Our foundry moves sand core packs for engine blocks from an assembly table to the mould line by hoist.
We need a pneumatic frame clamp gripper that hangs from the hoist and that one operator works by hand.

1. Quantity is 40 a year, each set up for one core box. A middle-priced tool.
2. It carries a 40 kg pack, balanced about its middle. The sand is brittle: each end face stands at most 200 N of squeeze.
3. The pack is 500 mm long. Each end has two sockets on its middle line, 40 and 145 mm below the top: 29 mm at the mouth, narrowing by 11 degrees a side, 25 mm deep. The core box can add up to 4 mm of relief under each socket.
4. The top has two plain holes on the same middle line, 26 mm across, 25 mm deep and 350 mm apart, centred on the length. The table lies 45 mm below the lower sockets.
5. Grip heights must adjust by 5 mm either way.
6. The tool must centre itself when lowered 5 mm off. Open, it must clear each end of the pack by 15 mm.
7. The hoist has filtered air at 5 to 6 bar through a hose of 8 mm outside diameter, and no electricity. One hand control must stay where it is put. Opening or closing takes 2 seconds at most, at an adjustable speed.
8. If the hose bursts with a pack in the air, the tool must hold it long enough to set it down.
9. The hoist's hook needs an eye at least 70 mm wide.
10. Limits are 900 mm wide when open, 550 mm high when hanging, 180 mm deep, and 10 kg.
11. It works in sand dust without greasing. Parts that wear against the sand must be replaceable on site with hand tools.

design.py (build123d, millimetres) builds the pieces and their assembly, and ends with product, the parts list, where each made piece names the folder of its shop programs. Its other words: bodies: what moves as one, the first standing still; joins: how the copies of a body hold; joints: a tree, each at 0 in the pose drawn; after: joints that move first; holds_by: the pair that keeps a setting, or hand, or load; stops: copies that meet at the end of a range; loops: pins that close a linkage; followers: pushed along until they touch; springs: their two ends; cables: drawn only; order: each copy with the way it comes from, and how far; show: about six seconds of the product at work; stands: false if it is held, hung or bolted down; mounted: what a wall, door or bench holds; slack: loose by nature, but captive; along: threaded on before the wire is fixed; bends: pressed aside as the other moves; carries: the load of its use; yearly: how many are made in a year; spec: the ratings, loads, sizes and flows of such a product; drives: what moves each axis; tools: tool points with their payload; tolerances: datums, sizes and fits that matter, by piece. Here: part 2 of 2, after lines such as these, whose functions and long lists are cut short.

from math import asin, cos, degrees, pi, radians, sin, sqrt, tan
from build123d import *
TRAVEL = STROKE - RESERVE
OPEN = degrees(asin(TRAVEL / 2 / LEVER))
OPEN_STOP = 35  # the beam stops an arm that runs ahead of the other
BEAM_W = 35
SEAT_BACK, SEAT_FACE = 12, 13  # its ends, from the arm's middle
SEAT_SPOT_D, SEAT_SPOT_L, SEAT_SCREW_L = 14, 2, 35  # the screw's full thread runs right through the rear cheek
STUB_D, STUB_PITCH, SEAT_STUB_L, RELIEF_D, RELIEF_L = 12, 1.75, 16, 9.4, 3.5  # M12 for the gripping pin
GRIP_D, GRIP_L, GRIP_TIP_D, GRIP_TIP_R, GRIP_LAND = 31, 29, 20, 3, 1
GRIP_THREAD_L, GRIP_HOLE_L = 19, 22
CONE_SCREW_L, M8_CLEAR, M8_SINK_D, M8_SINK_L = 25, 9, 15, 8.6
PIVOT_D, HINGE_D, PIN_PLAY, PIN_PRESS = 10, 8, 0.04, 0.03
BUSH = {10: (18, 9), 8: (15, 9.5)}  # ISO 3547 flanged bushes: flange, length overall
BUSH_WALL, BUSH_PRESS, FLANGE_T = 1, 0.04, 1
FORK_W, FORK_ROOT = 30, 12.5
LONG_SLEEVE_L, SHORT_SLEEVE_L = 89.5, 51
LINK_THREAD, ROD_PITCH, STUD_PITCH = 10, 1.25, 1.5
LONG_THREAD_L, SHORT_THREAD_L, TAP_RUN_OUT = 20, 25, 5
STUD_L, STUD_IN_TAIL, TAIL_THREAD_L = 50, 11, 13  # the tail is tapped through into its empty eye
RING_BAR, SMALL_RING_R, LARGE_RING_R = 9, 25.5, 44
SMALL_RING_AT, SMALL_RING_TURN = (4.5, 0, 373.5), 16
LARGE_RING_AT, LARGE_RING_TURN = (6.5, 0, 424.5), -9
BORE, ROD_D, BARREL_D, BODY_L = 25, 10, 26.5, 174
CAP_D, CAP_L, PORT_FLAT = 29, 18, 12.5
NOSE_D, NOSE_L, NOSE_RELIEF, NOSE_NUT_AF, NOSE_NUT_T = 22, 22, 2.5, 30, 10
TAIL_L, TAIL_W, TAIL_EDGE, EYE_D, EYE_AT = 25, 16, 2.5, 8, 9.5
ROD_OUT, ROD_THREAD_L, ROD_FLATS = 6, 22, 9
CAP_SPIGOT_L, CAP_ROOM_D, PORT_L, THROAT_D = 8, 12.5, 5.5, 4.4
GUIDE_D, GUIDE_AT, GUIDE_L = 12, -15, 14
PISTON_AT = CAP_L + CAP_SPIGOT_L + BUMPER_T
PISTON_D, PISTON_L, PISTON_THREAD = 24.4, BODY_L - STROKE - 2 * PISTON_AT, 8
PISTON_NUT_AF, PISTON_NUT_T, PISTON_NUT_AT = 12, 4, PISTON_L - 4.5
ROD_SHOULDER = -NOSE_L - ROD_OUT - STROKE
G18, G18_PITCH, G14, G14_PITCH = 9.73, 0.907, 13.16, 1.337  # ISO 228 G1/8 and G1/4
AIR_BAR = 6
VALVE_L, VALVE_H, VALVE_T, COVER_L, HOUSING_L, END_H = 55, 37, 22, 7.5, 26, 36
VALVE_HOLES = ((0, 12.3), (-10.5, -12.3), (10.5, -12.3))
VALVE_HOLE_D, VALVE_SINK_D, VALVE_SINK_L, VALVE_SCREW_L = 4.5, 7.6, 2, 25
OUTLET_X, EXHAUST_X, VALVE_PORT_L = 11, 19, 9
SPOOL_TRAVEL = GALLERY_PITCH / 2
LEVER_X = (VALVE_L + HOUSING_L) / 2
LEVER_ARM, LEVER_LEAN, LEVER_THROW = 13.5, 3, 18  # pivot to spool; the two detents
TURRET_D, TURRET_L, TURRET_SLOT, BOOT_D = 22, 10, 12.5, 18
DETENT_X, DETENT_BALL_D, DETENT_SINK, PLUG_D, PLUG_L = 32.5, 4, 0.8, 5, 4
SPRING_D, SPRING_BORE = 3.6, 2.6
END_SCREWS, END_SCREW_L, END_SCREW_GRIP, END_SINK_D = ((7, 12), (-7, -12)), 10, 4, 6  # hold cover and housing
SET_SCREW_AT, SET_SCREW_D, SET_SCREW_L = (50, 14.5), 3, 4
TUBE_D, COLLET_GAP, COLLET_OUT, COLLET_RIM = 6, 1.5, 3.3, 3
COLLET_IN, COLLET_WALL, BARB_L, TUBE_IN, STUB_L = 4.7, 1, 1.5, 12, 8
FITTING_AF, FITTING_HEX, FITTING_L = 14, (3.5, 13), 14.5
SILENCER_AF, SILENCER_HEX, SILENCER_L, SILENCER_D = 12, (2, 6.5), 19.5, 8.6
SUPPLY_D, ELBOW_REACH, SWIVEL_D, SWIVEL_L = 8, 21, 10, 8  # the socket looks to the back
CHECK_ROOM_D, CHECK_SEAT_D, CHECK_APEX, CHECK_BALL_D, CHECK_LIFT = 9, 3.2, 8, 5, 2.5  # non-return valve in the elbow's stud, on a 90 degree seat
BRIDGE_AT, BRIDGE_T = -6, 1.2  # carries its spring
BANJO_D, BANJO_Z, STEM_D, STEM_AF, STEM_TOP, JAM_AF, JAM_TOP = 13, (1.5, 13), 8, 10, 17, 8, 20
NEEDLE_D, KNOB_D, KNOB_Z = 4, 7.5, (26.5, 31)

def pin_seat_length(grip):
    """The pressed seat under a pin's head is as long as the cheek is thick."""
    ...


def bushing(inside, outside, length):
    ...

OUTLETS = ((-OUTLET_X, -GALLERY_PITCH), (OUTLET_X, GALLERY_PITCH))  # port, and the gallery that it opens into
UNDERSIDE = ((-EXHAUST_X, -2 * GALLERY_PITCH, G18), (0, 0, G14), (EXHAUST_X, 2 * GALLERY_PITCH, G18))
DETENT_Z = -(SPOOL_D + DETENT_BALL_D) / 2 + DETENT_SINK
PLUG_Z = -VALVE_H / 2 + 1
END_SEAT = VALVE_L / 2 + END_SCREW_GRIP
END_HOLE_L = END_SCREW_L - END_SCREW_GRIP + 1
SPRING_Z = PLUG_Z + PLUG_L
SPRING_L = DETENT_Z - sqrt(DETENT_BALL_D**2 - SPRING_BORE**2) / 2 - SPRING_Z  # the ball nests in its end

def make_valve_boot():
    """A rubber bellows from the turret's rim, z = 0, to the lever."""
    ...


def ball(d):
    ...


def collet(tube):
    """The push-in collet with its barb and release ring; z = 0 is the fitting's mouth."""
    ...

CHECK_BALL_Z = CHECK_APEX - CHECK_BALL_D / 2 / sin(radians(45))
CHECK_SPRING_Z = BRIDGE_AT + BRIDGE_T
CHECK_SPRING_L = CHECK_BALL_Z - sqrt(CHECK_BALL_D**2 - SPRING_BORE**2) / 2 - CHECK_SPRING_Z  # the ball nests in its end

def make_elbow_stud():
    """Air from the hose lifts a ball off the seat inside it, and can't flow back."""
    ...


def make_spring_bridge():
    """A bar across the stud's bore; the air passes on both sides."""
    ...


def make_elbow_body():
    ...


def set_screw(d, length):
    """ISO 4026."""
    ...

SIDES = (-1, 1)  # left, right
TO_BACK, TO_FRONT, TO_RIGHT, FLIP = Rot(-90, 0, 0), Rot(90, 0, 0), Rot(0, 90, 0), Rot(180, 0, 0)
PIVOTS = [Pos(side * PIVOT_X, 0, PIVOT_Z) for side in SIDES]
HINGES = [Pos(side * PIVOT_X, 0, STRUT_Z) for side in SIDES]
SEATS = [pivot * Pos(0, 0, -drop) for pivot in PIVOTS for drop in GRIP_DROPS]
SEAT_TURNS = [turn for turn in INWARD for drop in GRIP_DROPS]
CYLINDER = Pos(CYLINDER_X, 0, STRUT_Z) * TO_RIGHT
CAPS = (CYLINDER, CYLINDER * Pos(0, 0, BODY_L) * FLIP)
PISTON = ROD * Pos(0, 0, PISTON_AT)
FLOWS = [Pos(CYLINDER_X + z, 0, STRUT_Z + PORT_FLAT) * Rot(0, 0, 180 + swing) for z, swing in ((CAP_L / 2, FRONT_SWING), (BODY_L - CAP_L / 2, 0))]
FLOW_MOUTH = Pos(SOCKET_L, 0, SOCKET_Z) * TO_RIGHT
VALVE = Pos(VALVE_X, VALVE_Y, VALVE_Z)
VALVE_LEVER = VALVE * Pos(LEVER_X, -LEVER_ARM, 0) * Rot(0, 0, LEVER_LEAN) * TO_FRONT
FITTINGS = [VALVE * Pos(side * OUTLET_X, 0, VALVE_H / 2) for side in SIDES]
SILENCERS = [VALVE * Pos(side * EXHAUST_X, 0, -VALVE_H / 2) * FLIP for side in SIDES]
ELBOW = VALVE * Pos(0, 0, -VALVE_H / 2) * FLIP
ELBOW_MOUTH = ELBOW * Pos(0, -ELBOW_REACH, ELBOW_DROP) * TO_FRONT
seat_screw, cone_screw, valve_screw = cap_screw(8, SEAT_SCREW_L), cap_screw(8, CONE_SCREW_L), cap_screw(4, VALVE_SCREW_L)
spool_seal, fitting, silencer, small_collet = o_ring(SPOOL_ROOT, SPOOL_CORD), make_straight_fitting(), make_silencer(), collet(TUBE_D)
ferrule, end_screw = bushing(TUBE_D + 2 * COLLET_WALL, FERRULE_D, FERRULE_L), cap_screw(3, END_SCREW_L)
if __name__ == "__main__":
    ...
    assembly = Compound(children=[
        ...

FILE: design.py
        VALVE * Pos(LEVER_X, -VALVE_T / 2 - TURRET_L, 0) * TO_FRONT * make_valve_boot(),  # Valve boot-1
        VALVE * Pos(DETENT_X, 0, DETENT_Z) * ball(DETENT_BALL_D),  # Detent ball-1
        VALVE * Pos(DETENT_X, 0, SPRING_Z) * bushing(SPRING_BORE, SPRING_D, SPRING_L),  # Detent spring-1
        VALVE * Pos(DETENT_X, 0, PLUG_Z) * FLIP * set_screw(PLUG_D, PLUG_L),  # Detent plug-1
        VALVE * Pos(SET_SCREW_AT[0], -VALVE_T / 2, SET_SCREW_AT[1]) * TO_FRONT * set_screw(SET_SCREW_D, SET_SCREW_L),  # Housing set screw-1
        *[VALVE * Pos(side * END_SEAT, y, z) * Rot(0, 90 * side, 0) * end_screw for side in SIDES for y, z in END_SCREWS],  # End screw
        *[VALVE * Pos(x, VALVE_SINK_L - VALVE_T / 2, z) * TO_FRONT * valve_screw for x, z in VALVE_HOLES],  # Valve screw, thread lock
        *[place * fitting for place in FITTINGS],  # Straight fitting
        *[place * Pos(0, 0, FITTING_L) * small_collet for place in FITTINGS],  # Fitting collet
        *[place * silencer for place in SILENCERS],  # Silencer
        ELBOW * make_elbow_stud(),  # Inlet stud-1
        ELBOW * Pos(0, 0, CHECK_BALL_Z) * ball(CHECK_BALL_D),  # Non-return ball-1
        ELBOW * Pos(0, 0, CHECK_SPRING_Z) * bushing(SPRING_BORE, SPRING_D, CHECK_SPRING_L),  # Non-return spring-1
        ELBOW * Pos(0, 0, BRIDGE_AT) * make_spring_bridge(),  # Spring bridge-1
        ELBOW * make_elbow_body(),  # Inlet elbow-1
        ELBOW_MOUTH * collet(SUPPLY_D),  # Inlet collet-1
    ])


def copies(name, *numbers):
    return [f"{name}-{n}" for n in numbers]


def made(folder, material, finish, **more):
    return {"folder": folder, "material": material, "finish": finish, **more}


def part_of(unit, material, finish, grams, *threads):
    return {"bought": unit, "material": material, "finish": finish, "grams": grams, **({"threads": list(threads)} if threads else {})}


def thread(male, d, pitch, start, end):
    return {"male": male, "d": d, "pitch": pitch, "from": list(start), "to": list(end)}


def point(place, *offset):
    return [round(v, 3) for v in (place * Pos(*offset or (0, 0, 0))).position]


def heading(place, sense=1):
    return [round(sense * v, 4) for v in place.z_axis.direction]


GREEN, RED, BLUE, BLACK = "#073a28 paint", "#e5351c plastic", "#1747b8 plastic", "black plastic"
STEEL, LIFTING_STEEL = "mild steel S235", "structural steel S355"
ALUMINIUM, BRASS, NBR = "aluminium 6061-T6", "brass C360", "rubber NBR"
AIR_CYLINDER = "double-acting round-body air cylinder, bore 25, stroke 100, G1/8, 10 bar, ordered with its tail tapped M10 through to the eye"
HAND_VALVE = "5/2 hand lever valve with detent, 4H210-08 pattern, G1/4, 8 bar"
FLOW_CONTROL = "meter-out banjo flow control R1/8 for 6 mm tube"
PUSH_IN = "straight push-in fitting R1/4 for 6 mm tube"
PUSH_IN_ELBOW = "push-in elbow with non-return valve, R1/4 for 8 mm tube, free flow from tube to thread"
DRY_BUSH = "self-lubricating flanged bush ISO 3547, PTFE on bronze, {:g} x {:g} x {:g}"
CAP_PORT = thread(False, G18, G18_PITCH, (-PORT_FLAT, 0, CAP_L / 2), (PORT_L - PORT_FLAT, 0, CAP_L / 2))
VALVE_PORTS = [thread(False, G14, G14_PITCH, (x, 0, VALVE_H / 2), (x, 0, VALVE_H / 2 - VALVE_PORT_L)) for x, _ in OUTLETS] + [
    thread(False, d, G14_PITCH if d == G14 else G18_PITCH, (x, 0, -VALVE_H / 2), (x, 0, VALVE_PORT_L - VALVE_H / 2)) for x, _, d in UNDERSIDE]
END_THREADS = [thread(False, 3, 0.5, (side * VALVE_L / 2, y, z), (side * (VALVE_L / 2 - END_HOLE_L), y, z)) for side in SIDES for y, z in END_SCREWS]
HOUSING_THREADS = [thread(False, PLUG_D, 0.8, (DETENT_X, 0, PLUG_Z), (DETENT_X, 0, SPRING_Z + 1)),
                   thread(False, SET_SCREW_D, 0.5, (SET_SCREW_AT[0], -VALVE_T / 2, SET_SCREW_AT[1]), (SET_SCREW_AT[0], SET_SCREW_L - VALVE_T / 2, SET_SCREW_AT[1]))]
NEEDLE_THREAD = (NEEDLE_D, 0.5, (0, 0, BANJO_Z[1]), (0, 0, JAM_TOP))
NOSE_THREAD = (NOSE_D, 1.5)
STUB = thread(True, G14, G14_PITCH, (0, 0, 0), (0, 0, -STUB_L))

CYLINDER_CASE = ["Cylinder barrel-1", "Front cap-1", "Rear cap-1", *copies("Cap seal", 1, 2), *copies("Bumper", 1, 2), "Guide bush-1", "Rod seal-1", "Nose nut-1"]
CYLINDER_PISTON = ["Piston-1", *copies("Piston seal", 1, 2), "Piston magnet-1", "Guide band-1"]
VALVE_CASE = ["Valve body-1", "Valve cover-1", "Lever housing-1", "Lever pin-1", "Valve boot-1", "Detent spring-1", "Detent plug-1", "Housing set screw-1", *copies("End screw", 1, 2, 3, 4)]
VALVE_SPOOL = ["Valve spool-1", *copies("Spool seal", *range(1, 7))]
VALVE_HANDLE = ["Valve lever-1", "Valve handle-1"]
FLOW_PARTS = [[f"Flow control {part}-{n}" for part in ("stem", "body", "needle", "ferrule", "collet")] for n in (1, 2)]
INLET_PARTS = ["Inlet stud-1", "Non-return ball-1", "Non-return spring-1", "Spring bridge-1", "Inlet elbow-1", "Inlet collet-1"]
UP, DOWN, FRONT, REAR, LEFT, RIGHT = [0, 0, 1], [0, 0, -1], [0, -1, 0], [0, 1, 0], [-1, 0, 0], [1, 0, 0]


def put(names, way, travel):
    return {"put": names, "from": way, "travel": travel}


def arm_copies(n):
    pair = (2 * n - 1, 2 * n)
    return [f"Arm-{n}", *[c for name in ("Pin seat", "Gripping pin", "Pin screw, thread lock", "Pivot bush", "Hinge bush") for c in copies(name, *pair)]]


def arm_steps(n, outward, inward):
    first, second = 2 * n - 1, 2 * n
    return [{"group": f"arm {n}", "steps": [
        {"put": [f"Arm-{n}"]},
        put([f"Pivot bush-{first}", f"Hinge bush-{first}"], FRONT, 20),
        put([f"Pivot bush-{second}", f"Hinge bush-{second}"], REAR, 20),
        put(copies("Pin seat", first, second), inward, 30),
        put(copies("Pin screw, thread lock", first, second), FRONT, 40),
        put(copies("Gripping pin", first, second), inward, 25)]},
        put([f"@arm {n}"], outward, 40)]


def pin_steps(joint, n):
    return [put([f"{joint} pin-{n}"], FRONT, 50), put([f"{joint} washer-{n}"], REAR, 15), put([f"{joint} clip-{n}"], UP, 20)]


def tube(finish, n, *between):
    """From the valve's outlet n to the cylinder's flow control n."""
    outlet, port = FITTINGS[n] * Pos(0, 0, FITTING_L), FLOWS[n] * FLOW_MOUTH
    return {"d": TUBE_D, "finish": finish, "through": [["frame", point(outlet, 0, 0, COLLET_OUT), heading(outlet)], *between, ["cylinder", point(port, 0, 0, COLLET_OUT), heading(port, -1)]]}


def air(inlet, outlet, open_at=None, bore=2):
    valve = {} if open_at is None else {"open": {"valve lever": open_at, "non-return ball": CHECK_LIFT}, "shut": {"valve lever": LEVER_THROW - open_at}}
    return {"of": "air", "bar": AIR_BAR, "in": inlet, "out": outlet, "bore": bore, **valve}


OUTLET_MOUTHS = [point(place, 0, 0, FITTING_L - 1) for place in FITTINGS]
PUSH = round(AIR_BAR / 10 * 3.1416 * BORE**2 / 4)
RATED_PUSH = 264  # N at 6 bar, after the friction of the seals

product = {
    "name": "Pneumatic frame clamp gripper for sand cores, hung from a hoist",
    "yearly": 40,
    "pieces": {
        "Beam": made("beam", STEEL, GREEN),
        "Hanger": made("hanger", LIFTING_STEEL, GREEN),
        # Each ring is bent open, linked, and closed by a TIG butt weld through its whole section; the welded frame is proof-loaded to 1 kN
        "Small ring": made("small_ring", LIFTING_STEEL, GREEN, set=True),
        "Large ring": made("large_ring", LIFTING_STEEL, GREEN, set=True),
        "Valve plate": made("valve_plate", STEEL, GREEN),
        "Nameplate": made("nameplate", "stainless steel 304", "stainless steel"),
        "Locating cone": made("locating_cone", "steel C45", "blackened steel"),
        "Arm": made("arm", STEEL, GREEN),
        "Pin seat": made("pin_seat", "steel C45", GREEN, threads=[thread(True, STUB_D, STUB_PITCH, (0, 0, SEAT_FACE + RELIEF_L), (0, 0, SEAT_FACE + SEAT_STUB_L))]),
        "Gripping pin": made("gripping_pin", "steel C45", "blackened steel", threads=[thread(False, STUB_D, STUB_PITCH, (0, 0, 0), (0, 0, GRIP_THREAD_L))]),
        # Of the pins and the M8 screws only the heads are painted
        "Pivot pin": made("pivot_pin", "alloy steel 42CrMo4", GREEN),
        "Hinge pin": made("hinge_pin", "alloy steel 42CrMo4", GREEN),
        "Pivot bush": part_of(DRY_BUSH.format(PIVOT_D, PIVOT_D + 2 * BUSH_WALL, BUSH[PIVOT_D][1]), "phosphor bronze", "bronze", 4),
        "Hinge bush": part_of(DRY_BUSH.format(HINGE_D, HINGE_D + 2 * BUSH_WALL, BUSH[HINGE_D][1]), "phosphor bronze", "bronze", 3),
        "Fork": made("fork", STEEL, GREEN),
        "Long sleeve": made("long_sleeve", STEEL, GREEN, threads=[thread(False, LINK_THREAD, ROD_PITCH, (0, 0, LONG_SLEEVE_L), (0, 0, LONG_SLEEVE_L - LONG_THREAD_L))]),
        "Short sleeve": made("short_sleeve", STEEL, GREEN),
        "Nameplate screw, thread lock": {"bought": "ISO7045 M3x6", "finish": "stainless steel"},
        "Cone screw, thread lock": {"bought": f"ISO4762 M8x{CONE_SCREW_L}", "finish": GREEN},
        "Pin screw, thread lock": {"bought": f"ISO4762 M8x{SEAT_SCREW_L}", "finish": GREEN},
        "Valve screw, thread lock": {"bought": f"ISO4762 M4x{VALVE_SCREW_L}", "finish": "blackened steel"},
        "Pivot washer": {"bought": "ISO7089 M10"},
        "Hinge washer": {"bought": "ISO7089 M8"},
        "Pivot clip": {"bought": "DIN6799 8"},
        "Hinge clip": {"bought": "DIN6799 6"},
        "Rod nut": {"bought": "ISO4035 M10x1.25", "finish": "zinc steel"},
        "Stud nut": {"bought": "ISO4035 M10", "finish": "zinc steel"},
        "Stud, thread lock": {"bought": f"ROD M10x{STUD_L}", "finish": "blackened steel"},
        "Cylinder barrel": part_of(AIR_CYLINDER, "stainless steel 304", "stainless steel", 66),
        "Front cap": part_of(AIR_CYLINDER, ALUMINIUM, "aluminium", 46, CAP_PORT, thread(True, *NOSE_THREAD, (0, 0, -NOSE_RELIEF), (0, 0, -NOSE_L))),
        "Rear cap": part_of(AIR_CYLINDER, ALUMINIUM, "aluminium", 47, CAP_PORT, thread(False, LINK_THREAD, STUD_PITCH, (0, 0, -TAIL_L), (0, 0, TAIL_THREAD_L - TAIL_L))),
        "Cap seal": part_of(AIR_CYLINDER, NBR, "black rubber", 0.2),
        "Bumper": part_of(AIR_CYLINDER, "rubber CR", "black rubber", 0.5),
        "Guide bush": part_of(AIR_CYLINDER, "sintered bronze", "bronze", 3),
        "Rod seal": part_of(AIR_CYLINDER, "TPU", "#1f8a7a plastic", 0.5),
        "Nose nut": part_of(AIR_CYLINDER, STEEL, "zinc steel", 31, thread(False, *NOSE_THREAD, (0, 0, 0), (0, 0, NOSE_NUT_T))),
        "Piston rod": part_of(AIR_CYLINDER, "steel C45", "chrome", 116, thread(True, LINK_THREAD, ROD_PITCH, (0, 0, ROD_SHOULDER), (0, 0, ROD_SHOULDER - ROD_THREAD_L)),
                              thread(True, PISTON_THREAD, 1, (0, 0, PISTON_AT + PISTON_NUT_AT - 2), (0, 0, PISTON_AT + PISTON_L))),
        "Piston nut": part_of(AIR_CYLINDER, STEEL, "zinc steel", 2, thread(False, PISTON_THREAD, 1, (0, 0, 0), (0, 0, PISTON_NUT_T))),
        "Piston": part_of(AIR_CYLINDER, ALUMINIUM, "aluminium", 16),
        "Piston seal": part_of(AIR_CYLINDER, "TPU", BLACK, 0.6),
        "Piston magnet": part_of(AIR_CYLINDER, "ferrite", "dark grey plastic", 3),
        "Guide band": part_of(AIR_CYLINDER, "acetal (POM)", "white plastic", 0.4),
        "Flow control stem": part_of(FLOW_CONTROL, BRASS, "nickel", 11, thread(True, G18, G18_PITCH, (0, 0, 0), (0, 0, 1 - PORT_L)), thread(False, *NEEDLE_THREAD)),
        "Flow control body": part_of(FLOW_CONTROL, "PBT-GF30", BLACK, 3),
        "Flow control needle": part_of(FLOW_CONTROL, BRASS, "brass", 3, thread(True, *NEEDLE_THREAD)),
        "Flow control ferrule": part_of(FLOW_CONTROL, BRASS, "nickel", 0.5),
        "Flow control collet": part_of(FLOW_CONTROL, "acetal (POM)", BLUE, 0.4),
        "Valve body": part_of(HAND_VALVE, ALUMINIUM, "#d6d3c4 paint", 88, *VALVE_PORTS, *END_THREADS),
        "Valve cover": part_of(HAND_VALVE, ALUMINIUM, "black paint", 15),
        "Lever housing": part_of(HAND_VALVE, ALUMINIUM, "black paint", 56, *HOUSING_THREADS),
        "Valve spool": part_of(HAND_VALVE, ALUMINIUM, "aluminium", 10),
        "Spool seal": part_of(HAND_VALVE, NBR, "black rubber", 0.1),
        "Valve lever": part_of(HAND_VALVE, "steel C45", "zinc steel", 10),
        "Valve handle": part_of(HAND_VALVE, "PA6", BLACK, 4),
        "Lever pin": part_of(HAND_VALVE, "steel C45", "steel", 0.8),
        "Valve boot": part_of(HAND_VALVE, NBR, "black rubber", 1),
        "Detent ball": part_of(HAND_VALVE, "bearing steel 100Cr6", "steel", 0.3),
        "Detent spring": part_of(HAND_VALVE, "spring steel", "steel", 0.1),
        "Detent plug": part_of(HAND_VALVE, "steel C45", "blackened steel", 0.5, thread(True, PLUG_D, 0.8, (0, 0, 0), (0, 0, -PLUG_L))),
        "Housing set screw": part_of(HAND_VALVE, "steel C45", "zinc steel", 0.2, thread(True, SET_SCREW_D, 0.5, (0, 0, 0), (0, 0, -SET_SCREW_L))),
        "End screw": part_of(HAND_VALVE, "bolt steel 23MnB4", "blackened steel", 0.9, thread(True, 3, 0.5, (0, 0, 0), (0, 0, -END_SCREW_L))),
        "Straight fitting": part_of(PUSH_IN, BRASS, "nickel", 18, STUB),
        "Fitting collet": part_of(PUSH_IN, "acetal (POM)", BLUE, 0.4),
        "Silencer": part_of("sintered bronze exhaust silencer R1/8", BRASS, "brass", 9, thread(True, G18, G18_PITCH, (0, 0, 0), (0, 0, -PORT_L))),
        "Inlet stud": part_of(PUSH_IN_ELBOW, BRASS, "brass", 13, STUB),
        "Non-return ball": part_of(PUSH_IN_ELBOW, NBR, "black rubber", 0.1),
        "Non-return spring": part_of(PUSH_IN_ELBOW, "stainless spring steel 301", "stainless steel", 0.1),
        "Spring bridge": part_of(PUSH_IN_ELBOW, BRASS, "brass", 0.2),
        "Inlet elbow": part_of(PUSH_IN_ELBOW, "PBT-GF30", BLACK, 7),
        "Inlet collet": part_of(PUSH_IN_ELBOW, "acetal (POM)", BLUE, 0.6),
    },
    "bodies": {
        "frame": ["Beam-1"],
        "left arm": arm_copies(1),
        "right arm": arm_copies(2),
        "cylinder": [*CYLINDER_CASE, *FLOW_PARTS[0], *FLOW_PARTS[1], "Stud, thread lock-1", "Stud nut-1", "Short sleeve-1", "Fork-2", "Hinge pin-2", "Hinge washer-2", "Hinge clip-2"],
        "piston": CYLINDER_PISTON,
        "rod": ["Piston rod-1", "Piston nut-1", "Rod nut-1", "Long sleeve-1", "Fork-1", "Hinge pin-1", "Hinge washer-1", "Hinge clip-1"],
        "lever": VALVE_HANDLE,
        "spool": VALVE_SPOOL,
        "detent": ["Detent ball-1"],
        "non-return ball": ["Non-return ball-1"],
        "small ring": ["Small ring-1"],
        "large ring": ["Large ring-1"],
    },
    "joins": [
        # MAG fillets: a throat of 4 down both sides of each leg of the hanger; the valve plate at its two ends, away from its threads
        ["Hanger-1", "Beam-1", "weld"], ["Valve plate-1", "Beam-1", "weld"],
        ["Long sleeve-1", "Fork-1", "weld"], ["Short sleeve-1", "Fork-2", "weld"],
        ["Stud, thread lock-1", "Short sleeve-1", "glue"],  # thread locker, once the link is roughly to length
        *[[f"Gripping pin-{n}", f"Pin seat-{n}", "glue"] for n in (1, 2, 3, 4)],  # thread locker
        *[[f"{name}-{n}", f"Arm-{(n + 1) // 2}", "press"] for name in ("Pivot bush", "Hinge bush") for n in (1, 2, 3, 4)],
        # A shim between cheek and bush backs the cheek while its pin is pressed in
        *[[f"Pivot pin-{n}", "Beam-1", "press"] for n in (1, 2)], *[[f"Hinge pin-{n}", f"Fork-{n}", "press"] for n in (1, 2)],
        ["Bumper-1", "Front cap-1", "press"], ["Bumper-2", "Rear cap-1", "press"],
        ["Cylinder barrel-1", "Front cap-1", "crimp"], ["Cylinder barrel-1", "Rear cap-1", "crimp"],
        ["Lever pin-1", "Lever housing-1", "press"], ["Valve boot-1", "Lever housing-1", "press"], ["Spring bridge-1", "Inlet stud-1", "press"],
    ],
    # The cylinder floats. Closing ends with both arms pressed on the lands in the beam's forks, opening on the cylinder's rear bumper.
    # The reserve of stroke is set by turning the rod in the long sleeve, and locked by the rod nut.
    "joints": [
        {"name": "left arm", "type": "hinge", "on": "frame", "moves": "left arm", "at": point(PIVOTS[0]), "axis": REAR, "range": [0, OPEN_STOP], "after": {"right arm": OPEN / 2}, "holds_by": "load"},
        {"name": "right arm", "type": "hinge", "on": "frame", "moves": "right arm", "at": point(PIVOTS[1]), "axis": FRONT, "range": [0, OPEN_STOP], "after": {"left arm": OPEN / 2}, "holds_by": "load"},
        # The top hinges follow their arms, and turn up to 2 degrees further at either end while the arms are out of step
        {"name": "left top hinge", "type": "hinge", "on": "left arm", "moves": "rod", "at": point(HINGES[0]), "axis": FRONT, "range": [0, OPEN_STOP], "after": {"right arm": OPEN / 2}, "holds_by": "load"},
        {"name": "right top hinge", "type": "hinge", "on": "right arm", "moves": "cylinder", "at": point(HINGES[1]), "axis": REAR, "range": [0, OPEN_STOP], "after": {"left arm": OPEN / 2}, "holds_by": "load"},
        {"name": "stroke", "type": "slide", "on": "cylinder", "moves": "piston", "at": point(PISTON), "axis": RIGHT, "range": [0, TRAVEL]},
        {"name": "valve lever", "type": "hinge", "on": "frame", "moves": "lever", "at": point(VALVE_LEVER), "axis": DOWN, "range": [0, LEVER_THROW], "holds_by": ["Detent ball-1", "Valve spool-1"]},
        {"name": "spool", "type": "slide", "on": "frame", "moves": "spool", "at": point(VALVE), "axis": RIGHT},
        {"name": "detent", "type": "slide", "on": "frame", "moves": "detent", "at": point(VALVE, DETENT_X, 0, DETENT_Z), "axis": UP, "range": [-1, 0]},
        {"name": "non-return ball", "type": "slide", "on": "frame", "moves": "non-return ball", "at": point(ELBOW, 0, 0, CHECK_BALL_Z), "axis": UP, "range": [0, CHECK_LIFT], "holds_by": "load"},
        {"name": "small ring", "type": "ball", "on": "frame", "moves": "small ring", "at": [SMALL_RING_AT[0], 0, SMALL_RING_AT[2] - SMALL_RING_R], "axis": UP, "slack": True},
        {"name": "large ring", "type": "ball", "on": "small ring", "moves": "large ring", "at": [LARGE_RING_AT[0], 0, LARGE_RING_AT[2] - LARGE_RING_R], "axis": UP, "slack": True},
    ],
    "loops": [
        # Piston and rod are one rigid part, nutted together and guided by barrel and bush
        {"between": ["piston", "rod"], "at": point(PISTON, 0, 0, PISTON_L / 2), "axis": RIGHT},
        {"between": ["rod", "cylinder"], "type": "slot", "at": point(CYLINDER, 0, 0, GUIDE_AT + GUIDE_L / 2), "axis": REAR, "along": RIGHT},
        {"between": ["spool", "lever"], "type": "slot", "at": point(VALVE_LEVER, 0, 0, -LEVER_ARM), "axis": UP, "along": REAR},
    ],
    "stops": [
        {"joint": "stroke", "at": 0, "between": ["Arm-1", "Beam-1"]},
        {"joint": "stroke", "at": TRAVEL, "between": ["Piston-1", "Bumper-2"]},
        {"joint": "non-return ball", "at": 0, "between": ["Non-return ball-1", "Inlet stud-1"]},
        {"joint": "valve lever", "at": 0, "between": ["Valve spool-1", "Valve cover-1"]},
        {"joint": "valve lever", "at": LEVER_THROW, "between": ["Valve spool-1", "Lever housing-1"]},
        *[{"joint": f"{side} arm", "at": angle, "between": [f"Arm-{n}", "Beam-1"]} for n, side in ((1, "left"), (2, "right")) for angle in (0, OPEN_STOP)],
    ],
    "followers": [{"joint": "detent", "between": ["Detent ball-1", "Valve spool-1"], "toward": 1}],
    "springs": [
        {"copy": "Detent spring-1", "from": ["frame", point(VALVE, DETENT_X, 0, SPRING_Z)], "to": ["detent", point(VALVE, DETENT_X, 0, SPRING_Z + SPRING_L)]},
        {"copy": "Non-return spring-1", "from": ["frame", point(ELBOW, 0, 0, CHECK_SPRING_Z)], "to": ["non-return ball", point(ELBOW, 0, 0, CHECK_SPRING_Z + CHECK_SPRING_L)]},
    ],
    "bends": [["Valve boot-1", "Valve lever-1"], ["Valve boot-1", "Valve handle-1"]],
    # It closes with the rated push, and opens the empty arms with 216 N; the flow controls set the speed
    "drives": [{"joint": "stroke", "by": ["Cylinder barrel-1", "Piston-1"], "rated": RATED_PUSH, "peak": PUSH, "speed": 200}],
    "tools": [{"on": f"Gripping pin-{n}", "at": point(SEATS[n - 1] * SEAT_TURNS[n - 1], 0, 0, SEAT_FACE + GRIP_L / 2), "payload_kg": 20} for n in (2, 4)],
    # Supply: shop air at 6 bar, filtered to 40 microns, by an 8 mm hose to the inlet elbow and its non-return valve; nothing is electric.
    # Left outlet, red tube, front flow control: the rod goes in and the arms open.
    # Right outlet, blue tube, rear flow control: the rod goes out and the arms close. Each exhaust has a silencer.
    # The flow controls don't swivel. The red tube loops freely over the rod with 130 between its collets, and bends to a radius of 35 closed
    # and 22 open; its way is listed as it lies closed.
    "cables": [
        tube(RED, 0, ["cylinder", [-86.5, -8, 310], [0.1, 0.87, 0.48]], ["cylinder", [-72, 14, 324.5], [0.83, 0.52, 0.2]]),
        tube(BLUE, 1, ["frame", [0, -12, 327.5], [0.95, 0.2, 0.27]]),
    ],
    "order": [
        {"put": ["Beam-1"]},
        put(["Valve plate-1"], FRONT, 20),
        put(["Hanger-1"], UP, 40),
        # The welded hanger is a closed eye: each ring is hooked in through its gap, then pressed shut and welded
        put(["Small ring-1"], RIGHT, 40),
        put(["Large ring-1"], REAR, 30),
        put(copies("Locating cone", 1, 2), DOWN, 20),
        put(copies("Cone screw, thread lock", 1, 2), UP, 40),
        *arm_steps(2, RIGHT, LEFT),
        *pin_steps("Pivot", 2),
        {"group": "long link", "steps": [{"put": ["Fork-1"]}, put(["Long sleeve-1"], RIGHT, 15)]},
        {"group": "short link", "steps": [{"put": ["Fork-2"]}, put(["Short sleeve-1"], LEFT, 15), put(["Stud, thread lock-1"], LEFT, 25), put(["Stud nut-1"], LEFT, 20)]},
        {"group": "strut", "steps": [
            {"put": CYLINDER_CASE + CYLINDER_PISTON + ["Piston rod-1", "Piston nut-1"]},
            put(["Rod nut-1"], LEFT, 25), put(["@long link"], LEFT, 20),
            put(["@short link"], RIGHT, 20),
            put(FLOW_PARTS[0], UP, 15)]},
        put(["@strut"], LEFT, 320),
        *pin_steps("Hinge", 2),
        *arm_steps(1, LEFT, RIGHT),
        *pin_steps("Pivot", 1),
        *pin_steps("Hinge", 1),
        {"group": "valve", "steps": [
            {"put": VALVE_CASE + VALVE_SPOOL + VALVE_HANDLE + ["Detent ball-1"]},
            *[put([f"Straight fitting-{n}", f"Fitting collet-{n}"], UP, 15) for n in (1, 2)],
            put(INLET_PARTS, DOWN, 15),
            put(copies("Silencer", 1, 2), DOWN, 15)]},
        put(["@valve"], FRONT, 30),
        put(copies("Valve screw, thread lock", 1, 2, 3), FRONT, 35),
        put(FLOW_PARTS[1], UP, 15),
        put(copies("Nameplate", 1, 2), FRONT, 10),
        put(copies("Nameplate screw, thread lock", 1, 2, 3, 4), FRONT, 15),
    ],
    "show": [
        {"move": {"valve lever": LEVER_THROW}, "seconds": 0.8},
        {"move": {"stroke": TRAVEL, "left arm": OPEN}, "seconds": 2},
        {"move": {"valve lever": 0}, "seconds": 1.2},
        {"move": {"stroke": 0, "left arm": 0}, "seconds": 2},
    ],
    # The pins press by 0.01 to 0.04 in the reamed cheeks, and run with 0.03 of play or more in their bushes
    "tolerances": {name: {"features": [{"at": [(d + PIN_PRESS) / 2, 0, pin_seat_length(grip) / 2], "size": "js7"}, {"at": [(d - PIN_PLAY) / 2, 0, grip / 2], "size": "js7"}]}
                   for name, d, grip in (("Pivot pin", PIVOT_D, BEAM_W), ("Hinge pin", HINGE_D, FORK_W))},
    "stands": False,
    "mounted": ["Large ring-1"],  # it hangs free on the hoist's hook
    "carries": [{"on": copies("Gripping pin", 1, 2, 3, 4), "newtons": 400}],
    "spec": {
        "grams": 8500,
        "size": [565, None, 475],
        "flows": [
            *[air(point(ELBOW_MOUTH, 0, 0, -1), OUTLET_MOUTHS[n], at) for n, at in ((0, LEVER_THROW), (1, 0))],
            {**air(OUTLET_MOUTHS[1], point(ELBOW_MOUTH, 0, 0, -1)), "open": {"non-return ball": CHECK_LIFT}, "shut": {"non-return ball": 0}},
            *[air(OUTLET_MOUTHS[n], point(SILENCERS[n], 0, 0, SILENCER_L / 2), at) for n, at in ((0, 0), (1, LEVER_THROW))],
            *[air(point(flow * FLOW_MOUTH, 0, 0, -1), point(cap, -(ROD_D + CAP_ROOM_D) / 4, 0, CAP_L), bore=0.8) for flow, cap in zip(FLOWS, CAPS)],
        ],
        "loads": [{"in": "Cylinder barrel-1", "bar": 10}],
        "work": [{"drive": "stroke", "by": "fluid", "out": "left arm", "travel": round(OPEN), "newtons": 12000, "rated": RATED_PUSH},
                 {"drive": "valve lever", "by": "hand", "out": "spool", "travel": SPOOL_TRAVEL, "newtons": 30}],
    },
}
